Our cabinet builders link industrial computers to field devices and need a converter from USB to two RS485 buses.
It is a small cased module for a 35 mm DIN rail, fitted by electricians and left there for years.

1. One USB lead with a type B plug brings data and all power: 5 V, 500 mA at most.
2. Computer and both buses are isolated from each other: 2,000 V for one minute. The unit sits at the end of each bus.
3. Rail: EN 60715 TH 35 x 7.5, flanges 1 mm thick, 34.7 to 35.3 mm wide. It goes on by hand. A 5.5 x 1 mm flat screwdriver, used from the front, releases it with 25 N or less.
4. Some sites have no rail but plates tapped M4 at two points, upper right and lower left, 35.6 mm across and 90 mm up.
5. Room: 65 mm along the rail, 115 mm in height with the latch pulled, 35 mm from plate to front on the rail. Cables are extra.
6. A 40 N tug away from the plate, at either cable end, must not pull it off the rail.
7. A careless 50 N pull on the latch must not break it or pull it out.
8. Three wires per bus, up to 1.5 mm², connected with the unit mounted.
9. Power, and sending and receiving on each bus, must show at the front.
10. Indoor cabinet, -20 to 55 °C, IP20. Housing plastic, if used, to UL 94 V-0.
11. Our repair bench may open a unit 20 times.
12. Volume 20,000 a year. Aim: €20 ex works, with no more than €2 of that for housing, latch and hardware.

The maker should be an ordinary electronics firm with board assembly, test and light assembly, and suppliers for sheet metal, extrusion, die casting, machining, plastics moulding, springs, fasteners, labels and packaging.

## Design

**What the tug does to the rail grip**

The hard load is the 40 N tug at a cable end, because it acts outside the rail. With the pull 41 mm below the rail's centre, the case pivots on the upper flange edge. The lower grip then carries 40 x 58.5 / 34.15 = 69 N. A tug at the top loads the upper grip about equally. I size both for 69 N.

**Board flat against the rail**

A narrow module with its board on edge would save rail. But the 35 mm depth leaves 27.5 mm in front of a 7.5 mm rail, or 23.5 mm inside two 2 mm walls. Even at the full 115 mm height that is a strip of about 2,600 mm², or 3,100 mm² with the room above and below the rail. Two isolated channels, a socket and two terminal blocks want more, and a second board adds connectors and cost.

So the board lies parallel to the plate: 50.2 x 77 x 1.6 mm, about 3,900 mm². The body is 55 x 81.8 x 28 mm. The USB socket is at the bottom and the terminals are at the top, which puts the isolation barrier between them. The rail sits 5.2 mm deep in the back, so the front stands 28 - 5.2 + 7.5 = 30.3 mm from the plate.

The plate holes need two diagonal ears, 3 mm thick, which make the length 100 mm. The latch's tail lies within that length at rest.

**Gripping a rail that varies by 0.6 mm**

A springy foot moulded into the case would save a piece. It would also have to flex in the stiff V-0 plastic that the housing needs. I use a fixed lip at the top and a separate acetal slide at the bottom.

The lip is 29 mm wide and reaches 2.75 mm. With all 69 N at its tip, the stress is 69 x 2.75 / (29 x 2.1² / 6) = 9 MPa. A wedge at its root locates the rail's upper edge, so all the variation in width falls to the slide. The seat is 35.5 mm wide at its floor. Its lower wall leans 5 degrees to let the widest rail swing in.

The slide has two noses with bevels of about 45 degrees, which the rail pushes aside as the case goes on. At rest the noses reach 2.5 mm behind the flange. Small 45 degree wedges on the slide's skids press the rail upward and onto the floor. A pull that overcomes the springs rides up these wedges, and the noses' square faces then take it with 1.7 mm of hold. At 34 N a nose, the section at the end of that hold is 4.6 x 1.9 mm, and it sees about 10 MPa.

Runners 20 mm wide carry the load into two guides on the case, 1.8 mm thick. The noses overhang the guides' upper ends, so each guide takes about 34 x 24.4 / 20.6 = 40 N. If only its top 5 mm works, with a 1.2 mm lever, that is 40 x 1.2 / (5 x 1.8² / 6) = 18 MPa, against the 50 MPa or more at which PC-ABS yields at room temperature.

**Steel springs for the return**

Plastic arms on the slide could return it for nothing. There is room for less than 10 mm of arm. Over the 3.4 mm stroke, on a 17 degree flank, a 1.8 mm arm would bend about 1 mm and strain by some 3% even over its whole length. It would also stay loaded for years, and acetal relaxes.

Two stainless coil springs do the work: 4 mm across, 0.45 mm wire, 11 working coils, 18.5 mm free. The rate is 70,000 x 0.45⁴ / (8 x 3.55³ x 11) = 0.73 N/mm each. Together they give 10 N on a 35 mm rail and 14 N at full stroke. Short arms remain, but they touch a post on the case only over the last 0.5 mm and cushion the stop.

A barb on a central finger ends the stroke in the post's slot. It bears on 2.2 x 0.7 mm, or 0.5 mm with the slide pressed back on its guides, so a 50 N pull gives 32 to 45 MPa there. The post's PC-ABS, which is weaker when warm, takes the same pressure. The finger also bends. Both must be worked out, then tested.

**A housing that opens straight**

At 20,000 a year moulds pay, and the €2 aim rules out side actions in them. Folded sheet metal would need insulation round the board and a separate latch housing. Case and cover are therefore PC-ABS V-0, with mostly 2 mm walls and 1 degree of draft.

- **Case:** the core reaches through windows in the floor to form the rail lip and the two guides.
- **Cover:** the USB port and the terminal bay are notches open to the rim.
- **Slide:** the web above its tail is cored by five pockets, and the gate is to sit on a shoulder, away from the arms.

**Closing it twenty times**

Snap hooks would be cheaper, but they would not clamp the board firmly. Screws cut straight into plastic wear their threads. I choose four M2.5 x 12 screws in brass inserts. The inserts are set hot from the back, so the screws' pull draws them deeper and not out. Each screw engages 14.1 - 12 = 2.1 mm from the back up to 6.5 mm, which is 4.4 mm.

The heads sit on low ledges. From the roof, the screws would have to be 14 mm longer. The screws clamp the board between bosses and pads. A 0.4 mm gap at the seam keeps the rims from taking the clamping force.

**Circuit and lights**

A dual USB serial bridge feeds two isolated channels, each with its own isolating converter, and a fixed 120 ohm resistor ends each bus. Copper is to keep at least 6 mm across the barrier. All parts go on the top side, which saves a soldering pass. So far the model has only the bare board. The estimated draw is 1.6 W, or 1.6 / 5 = 0.32 A.

Five LEDs sit on the board, 16.4 mm below the front. One clear polycarbonate light guide replaces five loose pipes.

**Bought parts**

Inserts, screws and all components on the board are bought. The springs are coiled to order.

**Order of assembly**

1. Set the inserts hot into the case.
2. Push the slide up from below until its barb drops into the slot.
3. Put the springs in from the front.
4. Lay the tested board on the bosses.
5. Stake the light guide into the cover.
6. Fit the cover and drive the four screws.
7. Try the latch on a rail and repeat the data test.

**Check against the brief**

1. USB supply: about 0.32 A estimated, under 500 mA; to be tested.
2. Isolation, 2,000 V: to be tested. The fixed termination suits only the end of a bus.
3. Rail: the widest leaves 0.1 mm in the seat and 0.25 mm past the withdrawn noses. Moulding spread can use up the 0.1 mm, so the lower wall needs its own tolerance, and the fit is to be tested. So is the upper ear's clearance to the plate while tilting, estimated at under 0.5 mm. Release: 14 N from the springs, up to an estimated 19 N with arms and friction; to be tested. Fitting takes a similar push at the noses, to be tried by hand.
4. Plate holes: met at nominal size. The 4.5 mm holes are centred 35.6 x 90 mm apart. They are fully round, which leaves (4.5 - 4) / 2 = 0.25 mm all round an M4 screw. Their spacing needs a tolerance to suit. A flat on the inner side, 1.9 mm from the centre, would catch the screw by 0.1 mm.
5. Room: met, 55 of 65 mm along the rail, 101.1 of 115 mm high with the latch pulled, 30.3 of 35 mm from the plate.
6. Tug: stresses of 9 to 18 MPa, to be confirmed by a warm test at the USB plug's outer end, where the arm is longer. The case can lift about 0.8 mm at the lower flange, and 1.4 mm at its end, before the noses take hold. A tug at the top lifts it about 0.9 mm at the upper flange of a 35 mm rail. The lip's 67 degree wedge then jams the rail against the seat's lower wall with up to 69 x tan 67° = 160 N, which the test must cover.
7. Careless pull on the latch: to be worked out, then tested.
8. Wires: two three-pole blocks at 5 mm pitch, open to the front and the top end; the 1.5 mm² wire is to be tried.
9. Lights: all five signals reach the front; brightness to be tested.
10. Environment: 1.6 W over about 0.015 m² at 8 W/m²K warms the housing by 13 K, and the air inside by about as much again, to some 81 °C. That is 4 K under the usual 85 °C rating, so the parts' own heat must be worked out; to be tested, as is IP20. V-0 is met by the grade of case and cover, but must be confirmed at their 0.9 mm tongue and skirt. The acetal slide is not V-0, and its lugs reach inside, 2 mm under the board; the buyer must allow that, or the material must change.
11. Twenty openings: to be tested.
12. Price: not costed; quotes must be set against the €20 and the €2. Straight-opening moulds, one-sided board assembly and the single light guide serve it.

Limits, and what stays open:
- The USB plug covers the way to the latch, so it must be unplugged first; the buyer is still to be asked about that.
- On a 34.7 mm rail the slide is only 0.05 mm off its stop, so moulding spread may leave slight play. The rest position must move up and the stroke grow to match.
- Deep rails with 1.5 mm flanges are not covered.
- The bias on a terminated idle bus is only about 10 mV, so older devices may need bias elsewhere.
- The post and tongue have no draft and need some, and the thick plastic at the bosses may sink, so it must be cored.

design.py (build123d, millimetres) builds the pieces and their assembly, and ends with product, the parts list, where each made piece names the folder of its shop programs. Its other words: bodies: what moves as one, the first standing still; joins: how the copies of a body hold; joints: a tree, each at 0 in the pose drawn; stops: copies that meet at the end of a range; followers: pushed along until they touch; springs: their two ends; order: each copy with the way it comes from, and how far; show: about six seconds of the product at work; stands: false if it is held, hung or bolted down; mounted: what a wall, door or bench holds; set: formed after fitting; limbs: a latch, tab or flap that bends as part of its piece; carries: the load of its use; yearly: how many are made in a year; spec: the ratings, loads, sizes and flows of such a product; tolerances: datums, sizes and fits that matter, by piece.

FILE: design.py
"""Isolated USB to two-channel RS485 converter in a DIN rail case.

In every piece X runs across, Y up along the case and Z from the back toward the front.
"""
from math import cos, radians, sin, tan

from build123d import *


# Housing
WIDTH, LENGTH, CORNER, EDGE, BLEND, BREAK = 55, 81.8, 2.5, 1, 0.4, 0.25
DEPTH, WALL, DRAFT, SHUT_OFF = 28, 2, 1, 3
SEAM, SEAM_GAP, TONGUE_T, TONGUE_H, SKIRT_T = 10, 0.4, 0.9, 1.4, 0.9
EAR_X, EAR_Y, EAR_W, EAR_HOLE = 17.8, 45, 10, 4.5
DIMPLE_W, DIMPLE_L, DIMPLE_Y = 6, 1.8, 41
EAR_T, DIMPLE_DEEP = 3, 0.5

RAIL_W, FLANGE_T, SEAT_W = 35, 1, 35.5
LIP_W, LIP_R, LIP_Y = 29, 1.2, 15
SEAT_DEEP, LIP_T, LIP_SLOPE = 5.2, 2.1, 12  # the upper ear clears the panel while the case is tilted on
SEAT_LEAD = 5  # the lower wall leans, so that the widest rail, 35.3, swings in at a small tilt
RAIL_TOP, LIP_WEDGE = 17.65, 67  # the rail's upper edge stops on a wedge at the lip's root, which presses it on the floor
OVERLAP, GRIP = 2.5, 0.35  # the noses' hold on the rail, and how far the rail keeps the slide off its stop
NOSE_Y = RAIL_TOP - RAIL_W + OVERLAP + GRIP

# Channel and post
CHANNEL_W, GROOVE_W, GUIDE_R = 16.8, 20.8, 1.2
POST_TOP, POST_L, POST_W, POST_SLOPE, POST_R = -27.3, 5, 5, 17, 2.2
POST_SLOT_W, POST_SLOT_L = 3, 3.2
GUIDE_T, POST_H, STROKE = 1.8, 3, 3.4

# Slide; lengths count down from the tips of its noses
SLIDE_W, SLIDE_L, SLIDE_R, RUNNER_W, RUNNER_AT = 16.2, 33.2, 0.7, 20, 1.7
SLIDE_T, SLIDE_SINK, SKID_W, PLAY, LAND = 3.5, 0.1, 1, 0.2, 0.2
NOTCH_W, NOTCH_L, BEVEL_L = 7, 6.2, 3.3
WINDOW_W, WINDOW_AT, WINDOW_END = 12.6, 9.5, 20.9
FINGER_W, FINGER_END = 2.4, 13.5
BEVEL_R, BRIDGE_T, PASSAGE_W, BARB = 35, 1.8, 10, 0.7
ARM_T, ARM_LEAN, KNEE_X, KNEE_AT, KNEE_R, TIP_L, TIP_FLARE = 1.8, 23, 3.3, 11.9, 1.1, 1.2, 30
PEG_D, PEG_X, PEG_AT = 1.7, 3.75, 11.1  # under the arms' tips
TRUSS_AT, TRUSS_L, TRUSS_RIB = 22.5, 3.9, 1.2
TRUSS_DEEP = 1.5
SHOULDER_AT, SHOULDER_L, BUMP_X, BUMP_R, BUMP_H = 24.3, 4.6, 8, 1.5, 0.5
TAIL_W, TAIL_CHAMFER = 13, 2.5
KEYHOLE_D, KEYHOLE_AT, BLADE_W, BLADE_T, BLADE_AT = 4, 29.8, 8.4, 1.2, 29.3
GUIDE_END = NOSE_Y - SHOULDER_AT  # where the shoulders stop
BARB_AT = NOSE_Y - POST_TOP + POST_SLOT_L - STROKE
SKID_X, SKID_H = (WINDOW_W + SKID_W) / 2, SEAT_DEEP - SLIDE_SINK - SLIDE_T  # the skids' height is the flange's room under the noses
RUNNER_Z, BARB_Z = GUIDE_T + PLAY - SLIDE_SINK, SLIDE_T + SKID_H - POST_H + BARB

# Return springs, one under each guide, since the arms are too short for the whole stroke: together 10 N on the rail, 14 N when pulled
SPRING_D, SPRING_WIRE, SPRING_COILS, SPRING_FREE, SPRING_L = 4, 0.45, 11, 18.5, 12
SPRING_X, SPRING_Z, POCKET_W, POCKET_L = (CHANNEL_W + GROOVE_W) / 4, 6, 4.5, 13
LUG_T, LUG_L, SPIGOT_H, SPIGOT_L = RUNNER_W - 2 * SPRING_X, 6, 2.4, 4
SPRING_AT, SPIGOT_Z = SHOULDER_AT - SPRING_L, SPRING_Z - SLIDE_SINK - SPIGOT_H / 2

# Screws and inserts
SCREW_X, SCREW_Y = 20.5, 35.5
THREAD, INSERT_D, INSERT_SINK, KNURLS, KNURL_W = 2.5, 4, 1.5, 18, 0.3
INSERT_L, BAND_L, WAIST_D, INSERT_HOLE, INSERT_DEEP = 5, 1.6, 3.4, 3.6, 7.5
SCREW_L, HEAD_D, HEAD_H, SCREW_HOLE, BOSS_D = 12, 5, 2.1, 3.1, 7
SCREWS = [(x, y) for y in (SCREW_Y, -SCREW_Y) for x in (SCREW_X, -SCREW_X)]

# Board, cover and ports
BOARD_W, BOARD_L, BOARD_T = 50.2, 77, 1.6
PAD_H, PAD_D = 0.5, 6
HOOD_W, HOOD_R, HOOD_TOP, HOOD_BOTTOM, SNOUT_W, SNOUT_END = 53, 3, 27.5, -31, 30, -39.8
USB_W, USB_H = 12.8, 11.6  # round a USB type B socket, 12 x 11
TERMINAL_X, TERMINAL_Y, TERMINAL_W, TERMINAL_L = 9, 33.4, 15.8, 10.6  # round three poles at 5 mm
BOARD_TOP = SEAM + BOARD_T
HEM, LEDGE, ROOF = SEAM_GAP - BOARD_T, PAD_H + WALL, DEPTH - BOARD_TOP  # the cover's levels, from the board's top

# Light guide
LIGHTS, LIGHT_PITCH, LIGHT_AT = 5, 4, (-20, -13.5)
PIPE_D, PIPE_HOLE, PIPE_LIFT, BAR_W, BAR_T = 2.4, 2.9, 1.4, 5, 2
BAR_AT = ROOF - WALL - BAR_T
STUD_D, STUD_HOLE, STUD_PITCH, STAKE_D, STAKE_H = 2, 2.2, (LIGHTS + 1) * LIGHT_PITCH, 3.4, 1

DOWN = (Align.CENTER, Align.MAX)


def drafted(plan, z0, z1, angle=DRAFT, mode=Mode.ADD):
    """A plan at z0, extruded to z1 and narrowing on the way."""
    with BuildPart() as body:
        extrude(Plane.XY.offset(z0) * plan, amount=z1 - z0, dir=(0, 0, 1))
        draft(body.faces().filter_by(Plane.XY, reverse=True), Plane((0, 0, z0), z_dir=(0, 0, z1 - z0)), angle)
    add(body.part, mode=mode)


def block(w, l, z0, z1, at=(0, 0), r=0, angle=DRAFT, mode=Mode.ADD):
    """A drafted block, w x l at z0."""
    with BuildSketch() as plan, Locations(at):
        RectangleRounded(w, l, r) if r else Rectangle(w, l)
    drafted(plan.sketch, z0, z1, angle, mode)


def pins(d, z0, z1, places, angle=DRAFT, mode=Mode.ADD):
    """Drafted pins or holes, d across at z0."""
    for place in places:
        with BuildSketch() as plan, Locations(place):
            Circle(d / 2)
        drafted(plan.sketch, z0, z1, angle, mode)


def light_places(count, pitch, at=LIGHT_AT):
    return [(at[0], at[1] + (k - (count - 1) / 2) * pitch) for k in range(count)]


def case_room(wall):
    """The inside of the rear case, which steps over the rail seat and the channel."""
    with BuildPart() as room:
        block(WIDTH - 2 * wall, LENGTH - 2 * wall, SEAM, wall, r=EDGE)
        with BuildSketch() as step:
            Rectangle(2 * WIDTH, SEAT_W + 2 * wall)
            Rectangle(GROOVE_W + EDGE + 2 * wall, LENGTH, align=DOWN)
            fillet(step.vertices(), EDGE)
        drafted(step.sketch, SEAT_DEEP + wall, 0, -DRAFT, Mode.SUBTRACT)
        fillet(room.edges().group_by(Axis.Z)[0], WALL / 4)
    return room.part


def lip_windows():
    """Openings in the floor behind the rail lip and the channel's two guides, with a pocket for each spring."""
    with BuildPart() as windows:
        with BuildSketch() as lip, Locations((0, SEAT_W / 2)):
            Rectangle(LIP_W, SEAT_W / 2 - LIP_Y, align=DOWN)
            fillet(lip.vertices().group_by(Axis.Y)[0], LIP_R)
        drafted(lip.sketch, WALL, SEAM, -SHUT_OFF)
        for y, z, slope in ((LIP_Y, LIP_T, LIP_SLOPE), (RAIL_TOP, SEAT_DEEP - FLANGE_T, LIP_WEDGE)):
            split(bisect_by=Plane((0, y, z)).rotated((slope, 0, 0)))
        pocket = WALL + (POCKET_L - LENGTH) / 2
        for side in (1, -1):
            with BuildSketch() as slot, Locations((side * SPRING_X, GUIDE_END)):
                Rectangle((GROOVE_W - CHANNEL_W) / 2, BLEND - SEAT_W / 2 - GUIDE_END, align=(Align.CENTER, Align.MIN))
                fillet(slot.vertices().group_by(Axis.Y)[-1], SLIDE_R)
            drafted(slot.sketch, GUIDE_T, SEAM, -SHUT_OFF)
            block(POCKET_W, POCKET_L, SEAM, SEAT_DEEP, (side * SPRING_X, pocket))
            block(POCKET_W / 2, POCKET_L, SEAM, SLIDE_T, (side * (SPRING_X + POCKET_W / 4), pocket))
    return windows.part


def ear_reliefs():
    """Room for the screw head in front of each ear."""
    root = LENGTH / 2 - SEAM * tan(radians(DRAFT))
    with BuildPart() as reliefs:
        for side in (1, -1):
            block(EAR_W + EDGE, EAR_W, EAR_T, SEAM, (side * EAR_X, side * (root + EAR_W / 2)), angle=-SHUT_OFF)
    return reliefs.part


def make_rear_case():
    with BuildPart() as case:
        block(WIDTH, LENGTH, SEAM, 0, r=CORNER)
        # Ears, blended into the end walls
        for side in (1, -1):
            with BuildSketch() as ear, Locations((side * EAR_X, side * (EAR_Y - EAR_W / 2))):
                SlotCenterToCenter(EAR_W, EAR_W, rotation=90)
            drafted(ear.sketch, EAR_T, 0)
            fillet([e for e in case.edges(Select.NEW) if abs((e % 0).Z) > 0.5], BLEND)
        fillet(case.edges().group_by(Axis.Z)[0], EDGE)
        # Rail seat with its fixed lip, and the slide's channel
        with BuildSketch() as seat:
            Rectangle(2 * WIDTH, SEAT_W)
            Rectangle(CHANNEL_W, LENGTH / 2, align=DOWN)
            with Locations((0, GUIDE_END)):
                Rectangle(GROOVE_W, SHOULDER_L, align=DOWN)
            fillet([v for v in seat.vertices() if abs(v.X) < RUNNER_W / 2 and v.Y < POST_TOP], GUIDE_R)
            with Locations((0, SEAT_W / 2)):
                RectangleRounded(LIP_W, SEAT_W - 2 * LIP_Y, LIP_R, mode=Mode.SUBTRACT)
        drafted(seat.sketch, SEAT_DEEP, 0, -DRAFT, Mode.SUBTRACT)
        block(2 * WIDTH, SEAT_W / 2, SEAT_DEEP, 0, (0, -SEAT_W / 4), angle=-SEAT_LEAD, mode=Mode.SUBTRACT)
        fillet(case.edges().sort_by_distance((0, -SEAT_W / 2, SEAT_DEEP / 2))[:2], GUIDE_R)
        fillet([e for e in case.edges().group_by(Axis.Z)[0] if seat.sketch.distance_to(e @ 0.5) < 2 * BLEND], BLEND)
        # Inside, windows and reliefs
        for hollow in (case_room(WALL), lip_windows(), ear_reliefs()):
            add(hollow, mode=Mode.SUBTRACT)
        # Notches in the end wall that let the slide's lugs in; the springs bridge them
        for x in (SPRING_X, -SPRING_X):
            block(LUG_T + 2 * PLAY, 2 * WALL, SPRING_Z + SPRING_D / 2 + PLAY, SEAT_DEEP, (x, -LENGTH / 2), angle=-DRAFT, mode=Mode.SUBTRACT)
        # Post, whose flanks spread the slide's arms and whose slot stops its finger
        with BuildSketch(Plane((0, POST_TOP, SEAT_DEEP))) as post:
            Trapezoid(POST_W + 2 * POST_L * tan(radians(POST_SLOPE)), POST_L, 90 - POST_SLOPE, align=DOWN)
            fillet(post.vertices().group_by(Axis.Y)[-1], BLEND)
            fillet(post.vertices().group_by(Axis.Y)[0], POST_R)
        extrude(post.sketch, amount=-POST_H)
        fillet(case.edges(Select.LAST).filter_by(Plane.XY), BREAK)
        with BuildSketch(Plane((0, POST_TOP, SEAT_DEEP))) as slot:
            RectangleRounded(POST_SLOT_W, 2 * POST_SLOT_L, BLEND)
        extrude(slot.sketch, amount=-POST_H, mode=Mode.SUBTRACT)
        # Tongue that locates the cover, with a gap at the USB port
        with BuildSketch(Plane.XY.offset(SEAM)) as tongue:
            RectangleRounded(WIDTH - 2 * (WALL - TONGUE_T), LENGTH - 2 * (WALL - TONGUE_T), EDGE + TONGUE_T)
            RectangleRounded(WIDTH - 2 * WALL, LENGTH - 2 * WALL, EDGE, mode=Mode.SUBTRACT)
            Rectangle(GROOVE_W + 2 * WALL, LENGTH, align=DOWN, mode=Mode.SUBTRACT)
        extrude(tongue.sketch, amount=TONGUE_H)
        # Bosses, joined to the end walls
        for x, y in SCREWS:
            with BuildSketch() as boss, Locations(Location((x, y), 180 * (y > 0))):
                Circle(BOSS_D / 2)
                Rectangle(BOSS_D, (LENGTH - WALL) / 2 - SCREW_Y, align=DOWN)
            drafted(boss.sketch, SEAM, WALL / 2, -DRAFT)
        # Seats of the inserts: a mouth that centres them, and a hole whose wall melts round the knurl
        pins(INSERT_HOLE, INSERT_DEEP, 0, SCREWS, -DRAFT / 2, Mode.SUBTRACT)
        with Locations(*SCREWS), Locations(-Plane.XY):
            CounterBoreHole(SCREW_HOLE / 2, INSERT_D / 2, INSERT_SINK)
        # Holes for M4 and dimples in the ears
        with BuildSketch() as holes, PolarLocations(0, 2), Locations((EAR_X, EAR_Y)):
            Circle(EAR_HOLE / 2)
        extrude(holes.sketch, amount=EAR_T, mode=Mode.SUBTRACT)
        with BuildSketch() as dimples, PolarLocations(0, 2), Locations((EAR_X, DIMPLE_Y)):
            SlotOverall(DIMPLE_W, DIMPLE_L)
        extrude(dimples.sketch, amount=DIMPLE_DEEP, mode=Mode.SUBTRACT)
        fillet(case.edges(Select.LAST).group_by(Axis.Z)[-1], BLEND)
    return case.part


def slide_window():
    """The opening round the stop finger and the two spring arms."""
    knee, down = Vector(KNEE_X, -KNEE_AT), Vector(tan(radians(ARM_LEAN)), -1)
    tip = knee + Vector(sin(radians(TIP_FLARE)), cos(radians(TIP_FLARE))) * TIP_L
    with BuildSketch() as arms:
        with BuildLine():
            FilletPolyline(knee + down * (WINDOW_END - KNEE_AT), knee, tip, radius=KNEE_R)
            offset(amount=ARM_T / 2)
        make_face()
        mirror(about=Plane.YZ)
    with BuildSketch() as window:
        with Locations((0, -WINDOW_AT)):
            Rectangle(WINDOW_W, WINDOW_END - WINDOW_AT, align=DOWN)
            RectangleRounded(FINGER_W, 2 * (FINGER_END - WINDOW_AT), BLEND, mode=Mode.SUBTRACT)
        add(arms.sketch, mode=Mode.SUBTRACT)
        rows = window.vertices().group_by(Axis.Y)
        fillet(rows[0] + rows[-1], BREAK)
        # Round roots, so that the mould has no knife edge
        fillet([v for v in window.vertices() if abs(v.Y - rows[1][0].Y) < PLAY], BLEND)
    return window.sketch


def slide_reliefs():
    """On the hidden side: the post's way under bridge, finger and arms."""
    with BuildPart() as reliefs:
        block(PASSAGE_W, WINDOW_END - NOTCH_L, BRIDGE_T, SLIDE_T, (0, EDGE - (WINDOW_END + NOTCH_L) / 2), SLIDE_R, -SHUT_OFF)
    return reliefs.part


def runner_gaps():
    """Under the guides: the gaps through which the mould forms the springs' spigots."""
    with BuildPart() as gaps:
        for x in (SPRING_X, -SPRING_X):
            block(LUG_T + 2 * PLAY, SPIGOT_L + BLEND, SPIGOT_Z, 0, (x, -SPRING_AT - (SPIGOT_L + BLEND) / 2), angle=-SHUT_OFF)
    return gaps.part


def make_rail_slide():
    end = SHOULDER_AT + SHOULDER_L
    middle, inner = -(end + RUNNER_AT) / 2, SLIDE_W / 2 - EDGE
    with BuildPart() as slide:
        with BuildSketch() as keyhole:
            with Locations((0, -KEYHOLE_AT)):
                Circle(KEYHOLE_D / 2)
            with Locations((0, -BLADE_AT)):
                Rectangle(BLADE_W, BLADE_T)
            fillet([v for v in keyhole.vertices() if abs(v.X) < KEYHOLE_D / 2], SLIDE_R)
        with BuildSketch() as plan:
            RectangleRounded(SLIDE_W, end, SLIDE_R, align=DOWN)
            with Locations((0, -SHOULDER_AT)):
                RectangleRounded(RUNNER_W, SHOULDER_L, SLIDE_R, align=DOWN)
            Rectangle(TAIL_W, SLIDE_L, align=DOWN)
            chamfer(plan.vertices().group_by(Axis.Y)[0], TAIL_CHAMFER)
            fillet(plan.vertices().sort_by(Axis.Y)[:4], SLIDE_R)
            with Locations((BUMP_X, BUMP_R - BUMP_H - end)):
                Circle(BUMP_R)
            Rectangle(NOTCH_W, NOTCH_L, align=DOWN, mode=Mode.SUBTRACT)
            add([slide_window(), keyhole.sketch], mode=Mode.SUBTRACT)
        drafted(plan.sketch, SLIDE_T, 0, DRAFT / 2)
        for side in (1, -1):
            # Runner
            block(RUNNER_W / 2 - inner, end - RUNNER_AT, SLIDE_T, RUNNER_Z, (side * (RUNNER_W / 2 + inner) / 2, middle), SLIDE_R, DRAFT / 2)
            # Skid on the channel's floor, and the spring's lug and spigot
            block(SKID_W, end - RUNNER_AT, SLIDE_T, SLIDE_T + SKID_H, (side * SKID_X, middle))
            block(LUG_T, LUG_L, SLIDE_T, SPIGOT_Z + (SPIGOT_H + SPRING_D) / 2, (side * SPRING_X, LUG_L / 2 - SPRING_AT), angle=DRAFT / 2)
            block(LUG_T - PLAY, 2 * SPIGOT_L, SPIGOT_Z, SPIGOT_Z + SPIGOT_H, (side * SPRING_X, -SPRING_AT), BLEND)
        with BuildSketch(Plane.YZ) as slopes:
            # Lead-in of the noses, crowned so that it is steepest where the springs press most
            with BuildLine():
                corner = Polyline((-BEVEL_L, 0), (0, 0), (0, SLIDE_T - LAND))
                RadiusArc(corner @ 1, corner @ 0, BEVEL_R)
            make_face()
            # The skids end in wedges, which bear on the rail's edge and press it on the floor
            with Locations((-RUNNER_AT, SLIDE_T)):
                Polygon((0, 0), (0, SKID_H), (-SKID_H, SKID_H), align=None)
        extrude(slopes.sketch, amount=SLIDE_W / 2, both=True, mode=Mode.SUBTRACT)
        add([slide_reliefs(), runner_gaps()], mode=Mode.SUBTRACT)
        # Barb under the finger: it rides over the post once, and then ends the stroke
        with BuildSketch(Plane.YZ) as barb:
            Polygon((-NOTCH_L, BRIDGE_T), (BLEND - BARB_AT, BARB_Z), (-BARB_AT, BARB_Z), (-BARB_AT, BRIDGE_T), align=None)
        extrude(barb.sketch, amount=(FINGER_W - PLAY) / 2, both=True)
        # Pegs that meet the post over the last 0.5 of the stroke: the arms bend by under 0.2 and cushion the stop
        pins(PEG_D, BRIDGE_T, SLIDE_T, [(PEG_X, -PEG_AT), (-PEG_X, -PEG_AT)])
        # Five pockets that leave a truss
        nodes = [Vector((k - 2) * WINDOW_W / 4, -TRUSS_AT - TRUSS_L * (1 - k % 2)) for k in range(5)]
        with BuildSketch() as pockets:
            with Locations((0, -TRUSS_AT)):
                Rectangle(WINDOW_W, TRUSS_L, align=DOWN)
            for a, b in zip(nodes, nodes[1:]):
                SlotCenterPoint((a + b) / 2, b, TRUSS_RIB, mode=Mode.SUBTRACT)
        extrude(pockets.sketch, amount=TRUSS_DEEP, mode=Mode.SUBTRACT)
    return slide.part


def hood(inset):
    """The cover's raised part, with a snout over the USB socket."""
    with BuildPart() as body:
        with BuildSketch() as plan:
            with Locations((0, HOOD_TOP - inset)):
                Rectangle(HOOD_W - 2 * inset, HOOD_TOP - HOOD_BOTTOM - 2 * inset, align=DOWN)
            Rectangle(SNOUT_W - 2 * inset, -SNOUT_END - inset, align=DOWN)
            fillet(plan.vertices().sort_by_distance((0, 0))[2:], HOOD_R - inset)
            fillet(plan.vertices().sort_by_distance((0, 0))[:2], HOOD_R + inset)
        drafted(plan.sketch, PAD_H, ROOF - inset)
        fillet(body.edges().group_by(Axis.Z)[-1], CORNER - inset)
    return body.part


def cover_room():
    """The inside of the cover, with the USB port and the terminals' bay, which is open toward the wires."""
    with BuildPart() as room:
        block(WIDTH - 2 * SKIRT_T, LENGTH - 2 * SKIRT_T, HEM, PAD_H, r=CORNER - SKIRT_T)
        add(hood(WALL))
        block(USB_W, 4 * WALL, USB_H, HEM, (0, SNOUT_END), angle=-SHUT_OFF)
        block(2 * TERMINAL_X + TERMINAL_W, 2 * TERMINAL_L, LEDGE, HEM, (0, TERMINAL_Y + TERMINAL_L / 2), BLEND, -SHUT_OFF)
    return room.part


def make_cover(staked=True):
    with BuildPart() as cover:
        block(WIDTH, LENGTH, HEM, LEDGE, r=CORNER)
        fillet(cover.edges().group_by(Axis.Z)[-1], BLEND)
        add(hood(0))
        fillet(cover.edges(Select.NEW), BLEND)
        add(cover_room(), mode=Mode.SUBTRACT)
        # Pads that clamp the board
        pins(PAD_D, PAD_H, 0, SCREWS)
        with Locations(*SCREWS):
            Hole(SCREW_HOLE / 2)
        # Openings for the lights
        with Locations(*light_places(LIGHTS, LIGHT_PITCH)):
            Hole(PIPE_HOLE / 2)
        # Studs for the light guide, whose ends are melted into heads
        for stud in light_places(2, STUD_PITCH):
            pins(STUD_D, ROOF - WALL, BAR_AT if staked else BAR_AT - 1.5 * STUD_D, [stud], DRAFT / 2)
            fillet(cover.edges(Select.LAST).sort_by(Axis.Z)[-1], BREAK)
            if staked:
                pins(STAKE_D, BAR_AT, BAR_AT - STAKE_H, [stud])
    return cover.part


def make_light_guide():
    # Five pipes on a tie bar, which is staked under the cover's roof
    pipes = light_places(LIGHTS, LIGHT_PITCH, (0, 0))
    with BuildPart() as guide:
        block(BAR_W, STUD_PITCH + BAR_W, BAR_AT, BAR_AT + BAR_T, r=EDGE)
        pins(PIPE_D, BAR_AT + BAR_T, ROOF, pipes)
        chamfer(guide.edges().group_by(Axis.Z)[-1], BLEND)
        pins(PIPE_D, BAR_AT, PIPE_LIFT, pipes)
        underside = guide.faces().filter_by(Plane.XY).sort_by_distance((0, LIGHT_PITCH / 2, BAR_AT))[0]
        fillet([root.edge() for root in underside.inner_wires()], BREAK)
        with Locations((0, 0, BAR_AT + BAR_T)), GridLocations(0, STUD_PITCH, 1, 2):
            CounterSinkHole(STUD_HOLE / 2, STUD_HOLE / 2 + BLEND)
    return guide.part

def make_board():
    # The bare board
    with BuildPart() as board:
        with BuildSketch():
            RectangleRounded(BOARD_W, BOARD_L, EDGE)
        extrude(amount=BOARD_T)
        with Locations(*SCREWS):
            Hole(SCREW_HOLE / 2)
    return board.part


def make_spring():
    # Coil spring at its fitted length
    with BuildPart() as spring:
        with BuildSketch():
            Circle(SPRING_D / 2)
            Circle(SPRING_D / 2 - SPRING_WIRE, mode=Mode.SUBTRACT)
        extrude(amount=SPRING_L)
    return spring.part


def make_insert():
    with BuildPart() as insert:
        # Two knurled bands against turning; the plastic that flows between them holds the pull
        with BuildSketch(Plane.XY, Plane.XY.offset(INSERT_L / 2)):
            Circle(INSERT_D / 2)
            with PolarLocations(INSERT_D / 2, KNURLS):
                Rectangle(KNURL_W, KNURL_W, rotation=45, mode=Mode.SUBTRACT)
        extrude(amount=BAND_L)
        with BuildSketch():
            Circle(WAIST_D / 2)
        extrude(amount=INSERT_L)
        Hole(THREAD / 2)
    return insert.part


def make_screw():
    with BuildPart() as screw:
        with BuildSketch():
            Circle(HEAD_D / 2)
        extrude(amount=HEAD_H)
        fillet(screw.edges().sort_by(Axis.Z)[-1], HEAD_H / 2)
        with BuildSketch():
            Circle(THREAD / 2)
        extrude(amount=-SCREW_L)
        chamfer(screw.edges().sort_by(Axis.Z)[0], THREAD / 8)
        # Cross recess
        with BuildSketch(Plane.XY.offset(HEAD_H)), PolarLocations(0, 2, angular_range=180):
            Rectangle(THREAD, THREAD / 4)
        extrude(amount=-HEAD_H / 2, mode=Mode.SUBTRACT)
    return screw.part


# Upright as on the rail, with the back toward -y
CASE = Location(Plane((0, 0, EAR_Y + EAR_W / 2), x_dir=(-1, 0, 0), z_dir=(0, 1, 0)))
SLIDE = CASE * Location((0, NOSE_Y, SLIDE_SINK))
FRONT, BACK, BELOW = [0, 1, 0], [0, -1, 0], [0, 0, -1]
ARMS = {"left arm": 1, "right arm": -1}
ARM_SWING, FINGER_SWING = 4, 4.8  # degrees by which they bend while the slide is first pushed in
ROOT_X, ROOT_AT, LIMB_X, LIMB_HALF = 5.4, 17, 4.15, 1.75  # the point that an arm bends about; the middle of its room, and half its width
RUNNER_X, NOSE = (SLIDE_W + RUNNER_W) / 4, [(NOTCH_W + SLIDE_W) / 4, -OVERLAP / 2, SLIDE_T]  # the middles of a runner and of a nose's holding face
MOULDED = "ISO 20457 TG6"


def on(piece, *point):
    return list((piece * Location(point)).position)


if __name__ == "__main__":
    insert, screw, spring = make_insert(), make_screw(), make_spring()
    assembly = Compound(children=[
        CASE * make_rear_case(),  # Rear case-1
        SLIDE * make_rail_slide(),  # Rail slide-1
        *[CASE * Location((x, GUIDE_END, SPRING_Z), (-90, 0, 0)) * spring for x in (SPRING_X, -SPRING_X)],  # Spring
        *[CASE * Location((x, y, INSERT_SINK)) * insert for x, y in SCREWS],  # Insert
        CASE * Location((0, 0, SEAM)) * make_board(),  # Board-1
        CASE * Location((*LIGHT_AT, BOARD_TOP)) * make_light_guide(),  # Light guide-1
        CASE * Location((0, 0, BOARD_TOP)) * make_cover(),  # Cover-1
        *[CASE * Location((x, y, BOARD_TOP + LEDGE)) * screw for x, y in SCREWS],  # Screw
    ])

product = {
    "name": "Isolated USB to two-channel RS485 converter for DIN rail",
    "yearly": 20000,
    "pieces": {
        "Rear case": {"folder": "rear_case", "material": "PC-ABS V0", "finish": "#1b1c21 plastic"},
        "Cover": {"folder": "cover", "material": "PC-ABS V0", "finish": "#1b1c21 plastic", "set": True},
        "Rail slide": {"folder": "rail_slide", "material": "acetal (POM)", "finish": "#ff4a22 plastic"},
        "Spring": {"folder": "spring", "material": "stainless steel 304", "finish": "stainless steel"},
        "Light guide": {"folder": "light_guide", "material": "PC", "finish": "clear"},
        "Board": {"folder": "board", "material": "FR4", "finish": "black"},
        "Insert": {"bought": f"knurled heat-set insert M{THREAD} x {INSERT_L}, {INSERT_D} across", "material": "brass", "finish": "brass", "grams": 0.3,
                   "threads": [{"male": False, "d": THREAD, "pitch": 0.45, "from": [0, 0, 0], "to": [0, 0, INSERT_L]}]},
        "Screw": {"bought": f"ISO7045 M{THREAD}x{SCREW_L}", "finish": "blackened steel"},
    },
    "bodies": {"case": ["Rear case-1"], "slide": ["Rail slide-1"]},
    "joins": [["Cover-1", "Light guide-1", "stake"],
              *[[f"Insert-{k}", "Rear case-1", "press"] for k in range(1, 5)]],  # set in hot: the plastic flows round knurl and waist
    "joints": [{"name": "release", "type": "slide", "on": "case", "moves": "slide", "at": on(SLIDE, 0, -SLIDE_L / 2, SLIDE_T / 2),
                "axis": BELOW, "range": [0, STROKE]}],
    "stops": [{"joint": "release", "at": 0, "between": ["Rail slide-1", "Rear case-1"]},
              {"joint": "release", "at": STROKE, "between": ["finger", "Rear case-1"]}],
    "springs": [{"copy": f"Spring-{k}", "from": ["case", on(CASE, x, GUIDE_END, SPRING_Z)], "to": ["slide", on(CASE, x, GUIDE_END + SPRING_L, SPRING_Z)]}
                for k, x in enumerate((SPRING_X, -SPRING_X), 1)],
    "limbs": [  # each bends along its length and takes its surroundings with it, not about one point
        *[{"name": name, "of": "Rail slide-1", "at": on(SLIDE, side * ROOT_X, -ROOT_AT, SLIDE_T / 2), "axis": [0, -side, 0], "range": [0, ARM_SWING],
           "box": [[side * LIMB_X - LIMB_HALF, -ROOT_AT, -1], [side * LIMB_X + LIMB_HALF, -WINDOW_AT - BLEND, SLIDE_T + 1]]}
          for name, side in ARMS.items()],
        {"name": "finger", "of": "Rail slide-1", "at": on(SLIDE, 0, -NOTCH_L, BRIDGE_T / 2), "axis": [-1, 0, 0], "range": [0, FINGER_SWING],
         "box": [[-POST_SLOT_W / 2, -FINGER_END - 1, -1], [POST_SLOT_W / 2, 1 - NOTCH_L, SLIDE_T]]},
    ],
    "followers": [{"joint": name, "between": [name, "Rear case-1"], "toward": -1} for name in ARMS],
    "order": [
        {"put": ["Rear case-1"]},
        {"put": [f"Insert-{k}" for k in range(1, 5)], "from": BACK, "travel": 10},
        {"put": ["Rail slide-1"], "path": [[0, -PLAY, 0], [0, 0, -30]]},  # the barb lifts it against the guides
        {"put": ["Spring-1", "Spring-2"], "from": FRONT, "travel": 15},  # squeezed, and let go over the spigots
        {"put": ["Board-1"], "from": FRONT, "travel": 20},
        {"group": "front", "steps": [{"put": ["Cover-1"]}, {"put": ["Light guide-1"], "from": BACK, "travel": 20}]},
        {"put": ["@front"], "from": FRONT, "travel": 25},
        {"put": [f"Screw-{k}" for k in range(1, 5)], "from": FRONT, "travel": 30},
    ],
    "show": [
        {"move": {"release": STROKE}, "seconds": 1.2},
        {"move": {"release": 0}, "seconds": 0.5},
        {"light": True, "seconds": 2},
        {"light": False, "seconds": 0.5},
        {"move": {"release": STROKE}, "seconds": 1.2},
        {"move": {"release": 0}, "seconds": 0.5},
    ],
    "carries": [{"on": ["Cover-1"], "newtons": 50}],  # a tug on the cables
    "spec": {"size": [WIDTH, DEPTH, 2 * EAR_Y + EAR_W], "volts": 5, "watts": 1.6, "ip": 20, "ambient": 55, "celsius": [-20, 55],
             "work": [{"drive": "release", "by": "hand", "out": "release", "travel": STROKE}],  # with a screwdriver in the tail
             "loads": [{"joint": "release", "newtons": 60},  # a full pull on the tail, and a pull away from the rail
                       {"on": "Rail slide-1", "newtons": 50, "way": BACK, "at": on(SLIDE, *NOSE)}]},
    "tolerances": {
        # From the seat's floor, its upper wall and an insert's hole: the guides, the lip's wedge, the post's stop face and the inserts' holes
        "Rear case": {"general": MOULDED, "datums": [[SCREW_X, 0, SEAT_DEEP], [SCREW_X, SEAT_W / 2, SEAT_DEEP - BLEND], [SCREW_X, SCREW_Y, INSERT_L]],
                      "features": [{"at": [RUNNER_X, POST_TOP, GUIDE_T], "place": 0.12}, {"at": [0, RAIL_TOP, SEAT_DEEP - FLANGE_T], "place": 0.12},
                                   {"at": [0, POST_TOP - POST_SLOT_L, SEAT_DEEP - POST_H / 2], "place": 0.2},
                                   *[{"at": [x, y, INSERT_L], "size": [-0.07, 0.03], "position": 0.3} for x, y in SCREWS]]},
        # From the skids, the shoulders and a runner's edge: the runners, the noses' holding faces, the skids' wedges and the barb
        "Rail slide": {"general": MOULDED, "datums": [[SKID_X, -KNEE_AT, SLIDE_T + SKID_H], [RUNNER_X, -SHOULDER_AT, EDGE], [RUNNER_W / 2, -NOTCH_L, SLIDE_T - BLEND]],
                       "features": [{"at": at, "place": 0.1} for at in ([RUNNER_X, -NOTCH_L, RUNNER_Z], NOSE, [SKID_X, -OVERLAP, SLIDE_T + SKID_H / 2],
                                                                        [0, -BARB_AT, BARB_Z - BLEND])]},
        # From the pads and two diagonal screw holes: the holes for screws and pipes
        "Cover": {"general": MOULDED, "datums": [[SCREW_X + WALL, SCREW_Y, 0], [SCREW_X, SCREW_Y, EDGE], [-SCREW_X, -SCREW_Y, EDGE]],
                  "features": [{"at": [x, y, z], "size": [0, 0.15], "position": 0.3}
                               for places, z in ((SCREWS, EDGE), (light_places(LIGHTS, LIGHT_PITCH), ROOF - EDGE)) for x, y in places]},
        # From the bar's seat and the two studs' holes
        "Light guide": {"general": MOULDED, "datums": [[BAR_W / 2 - BLEND, 0, BAR_AT + BAR_T], [0, STUD_PITCH / 2, BAR_AT + EDGE], [0, -STUD_PITCH / 2, BAR_AT + EDGE]]},
    },
    "stands": False,
    "mounted": ["Rear case-1"],
}
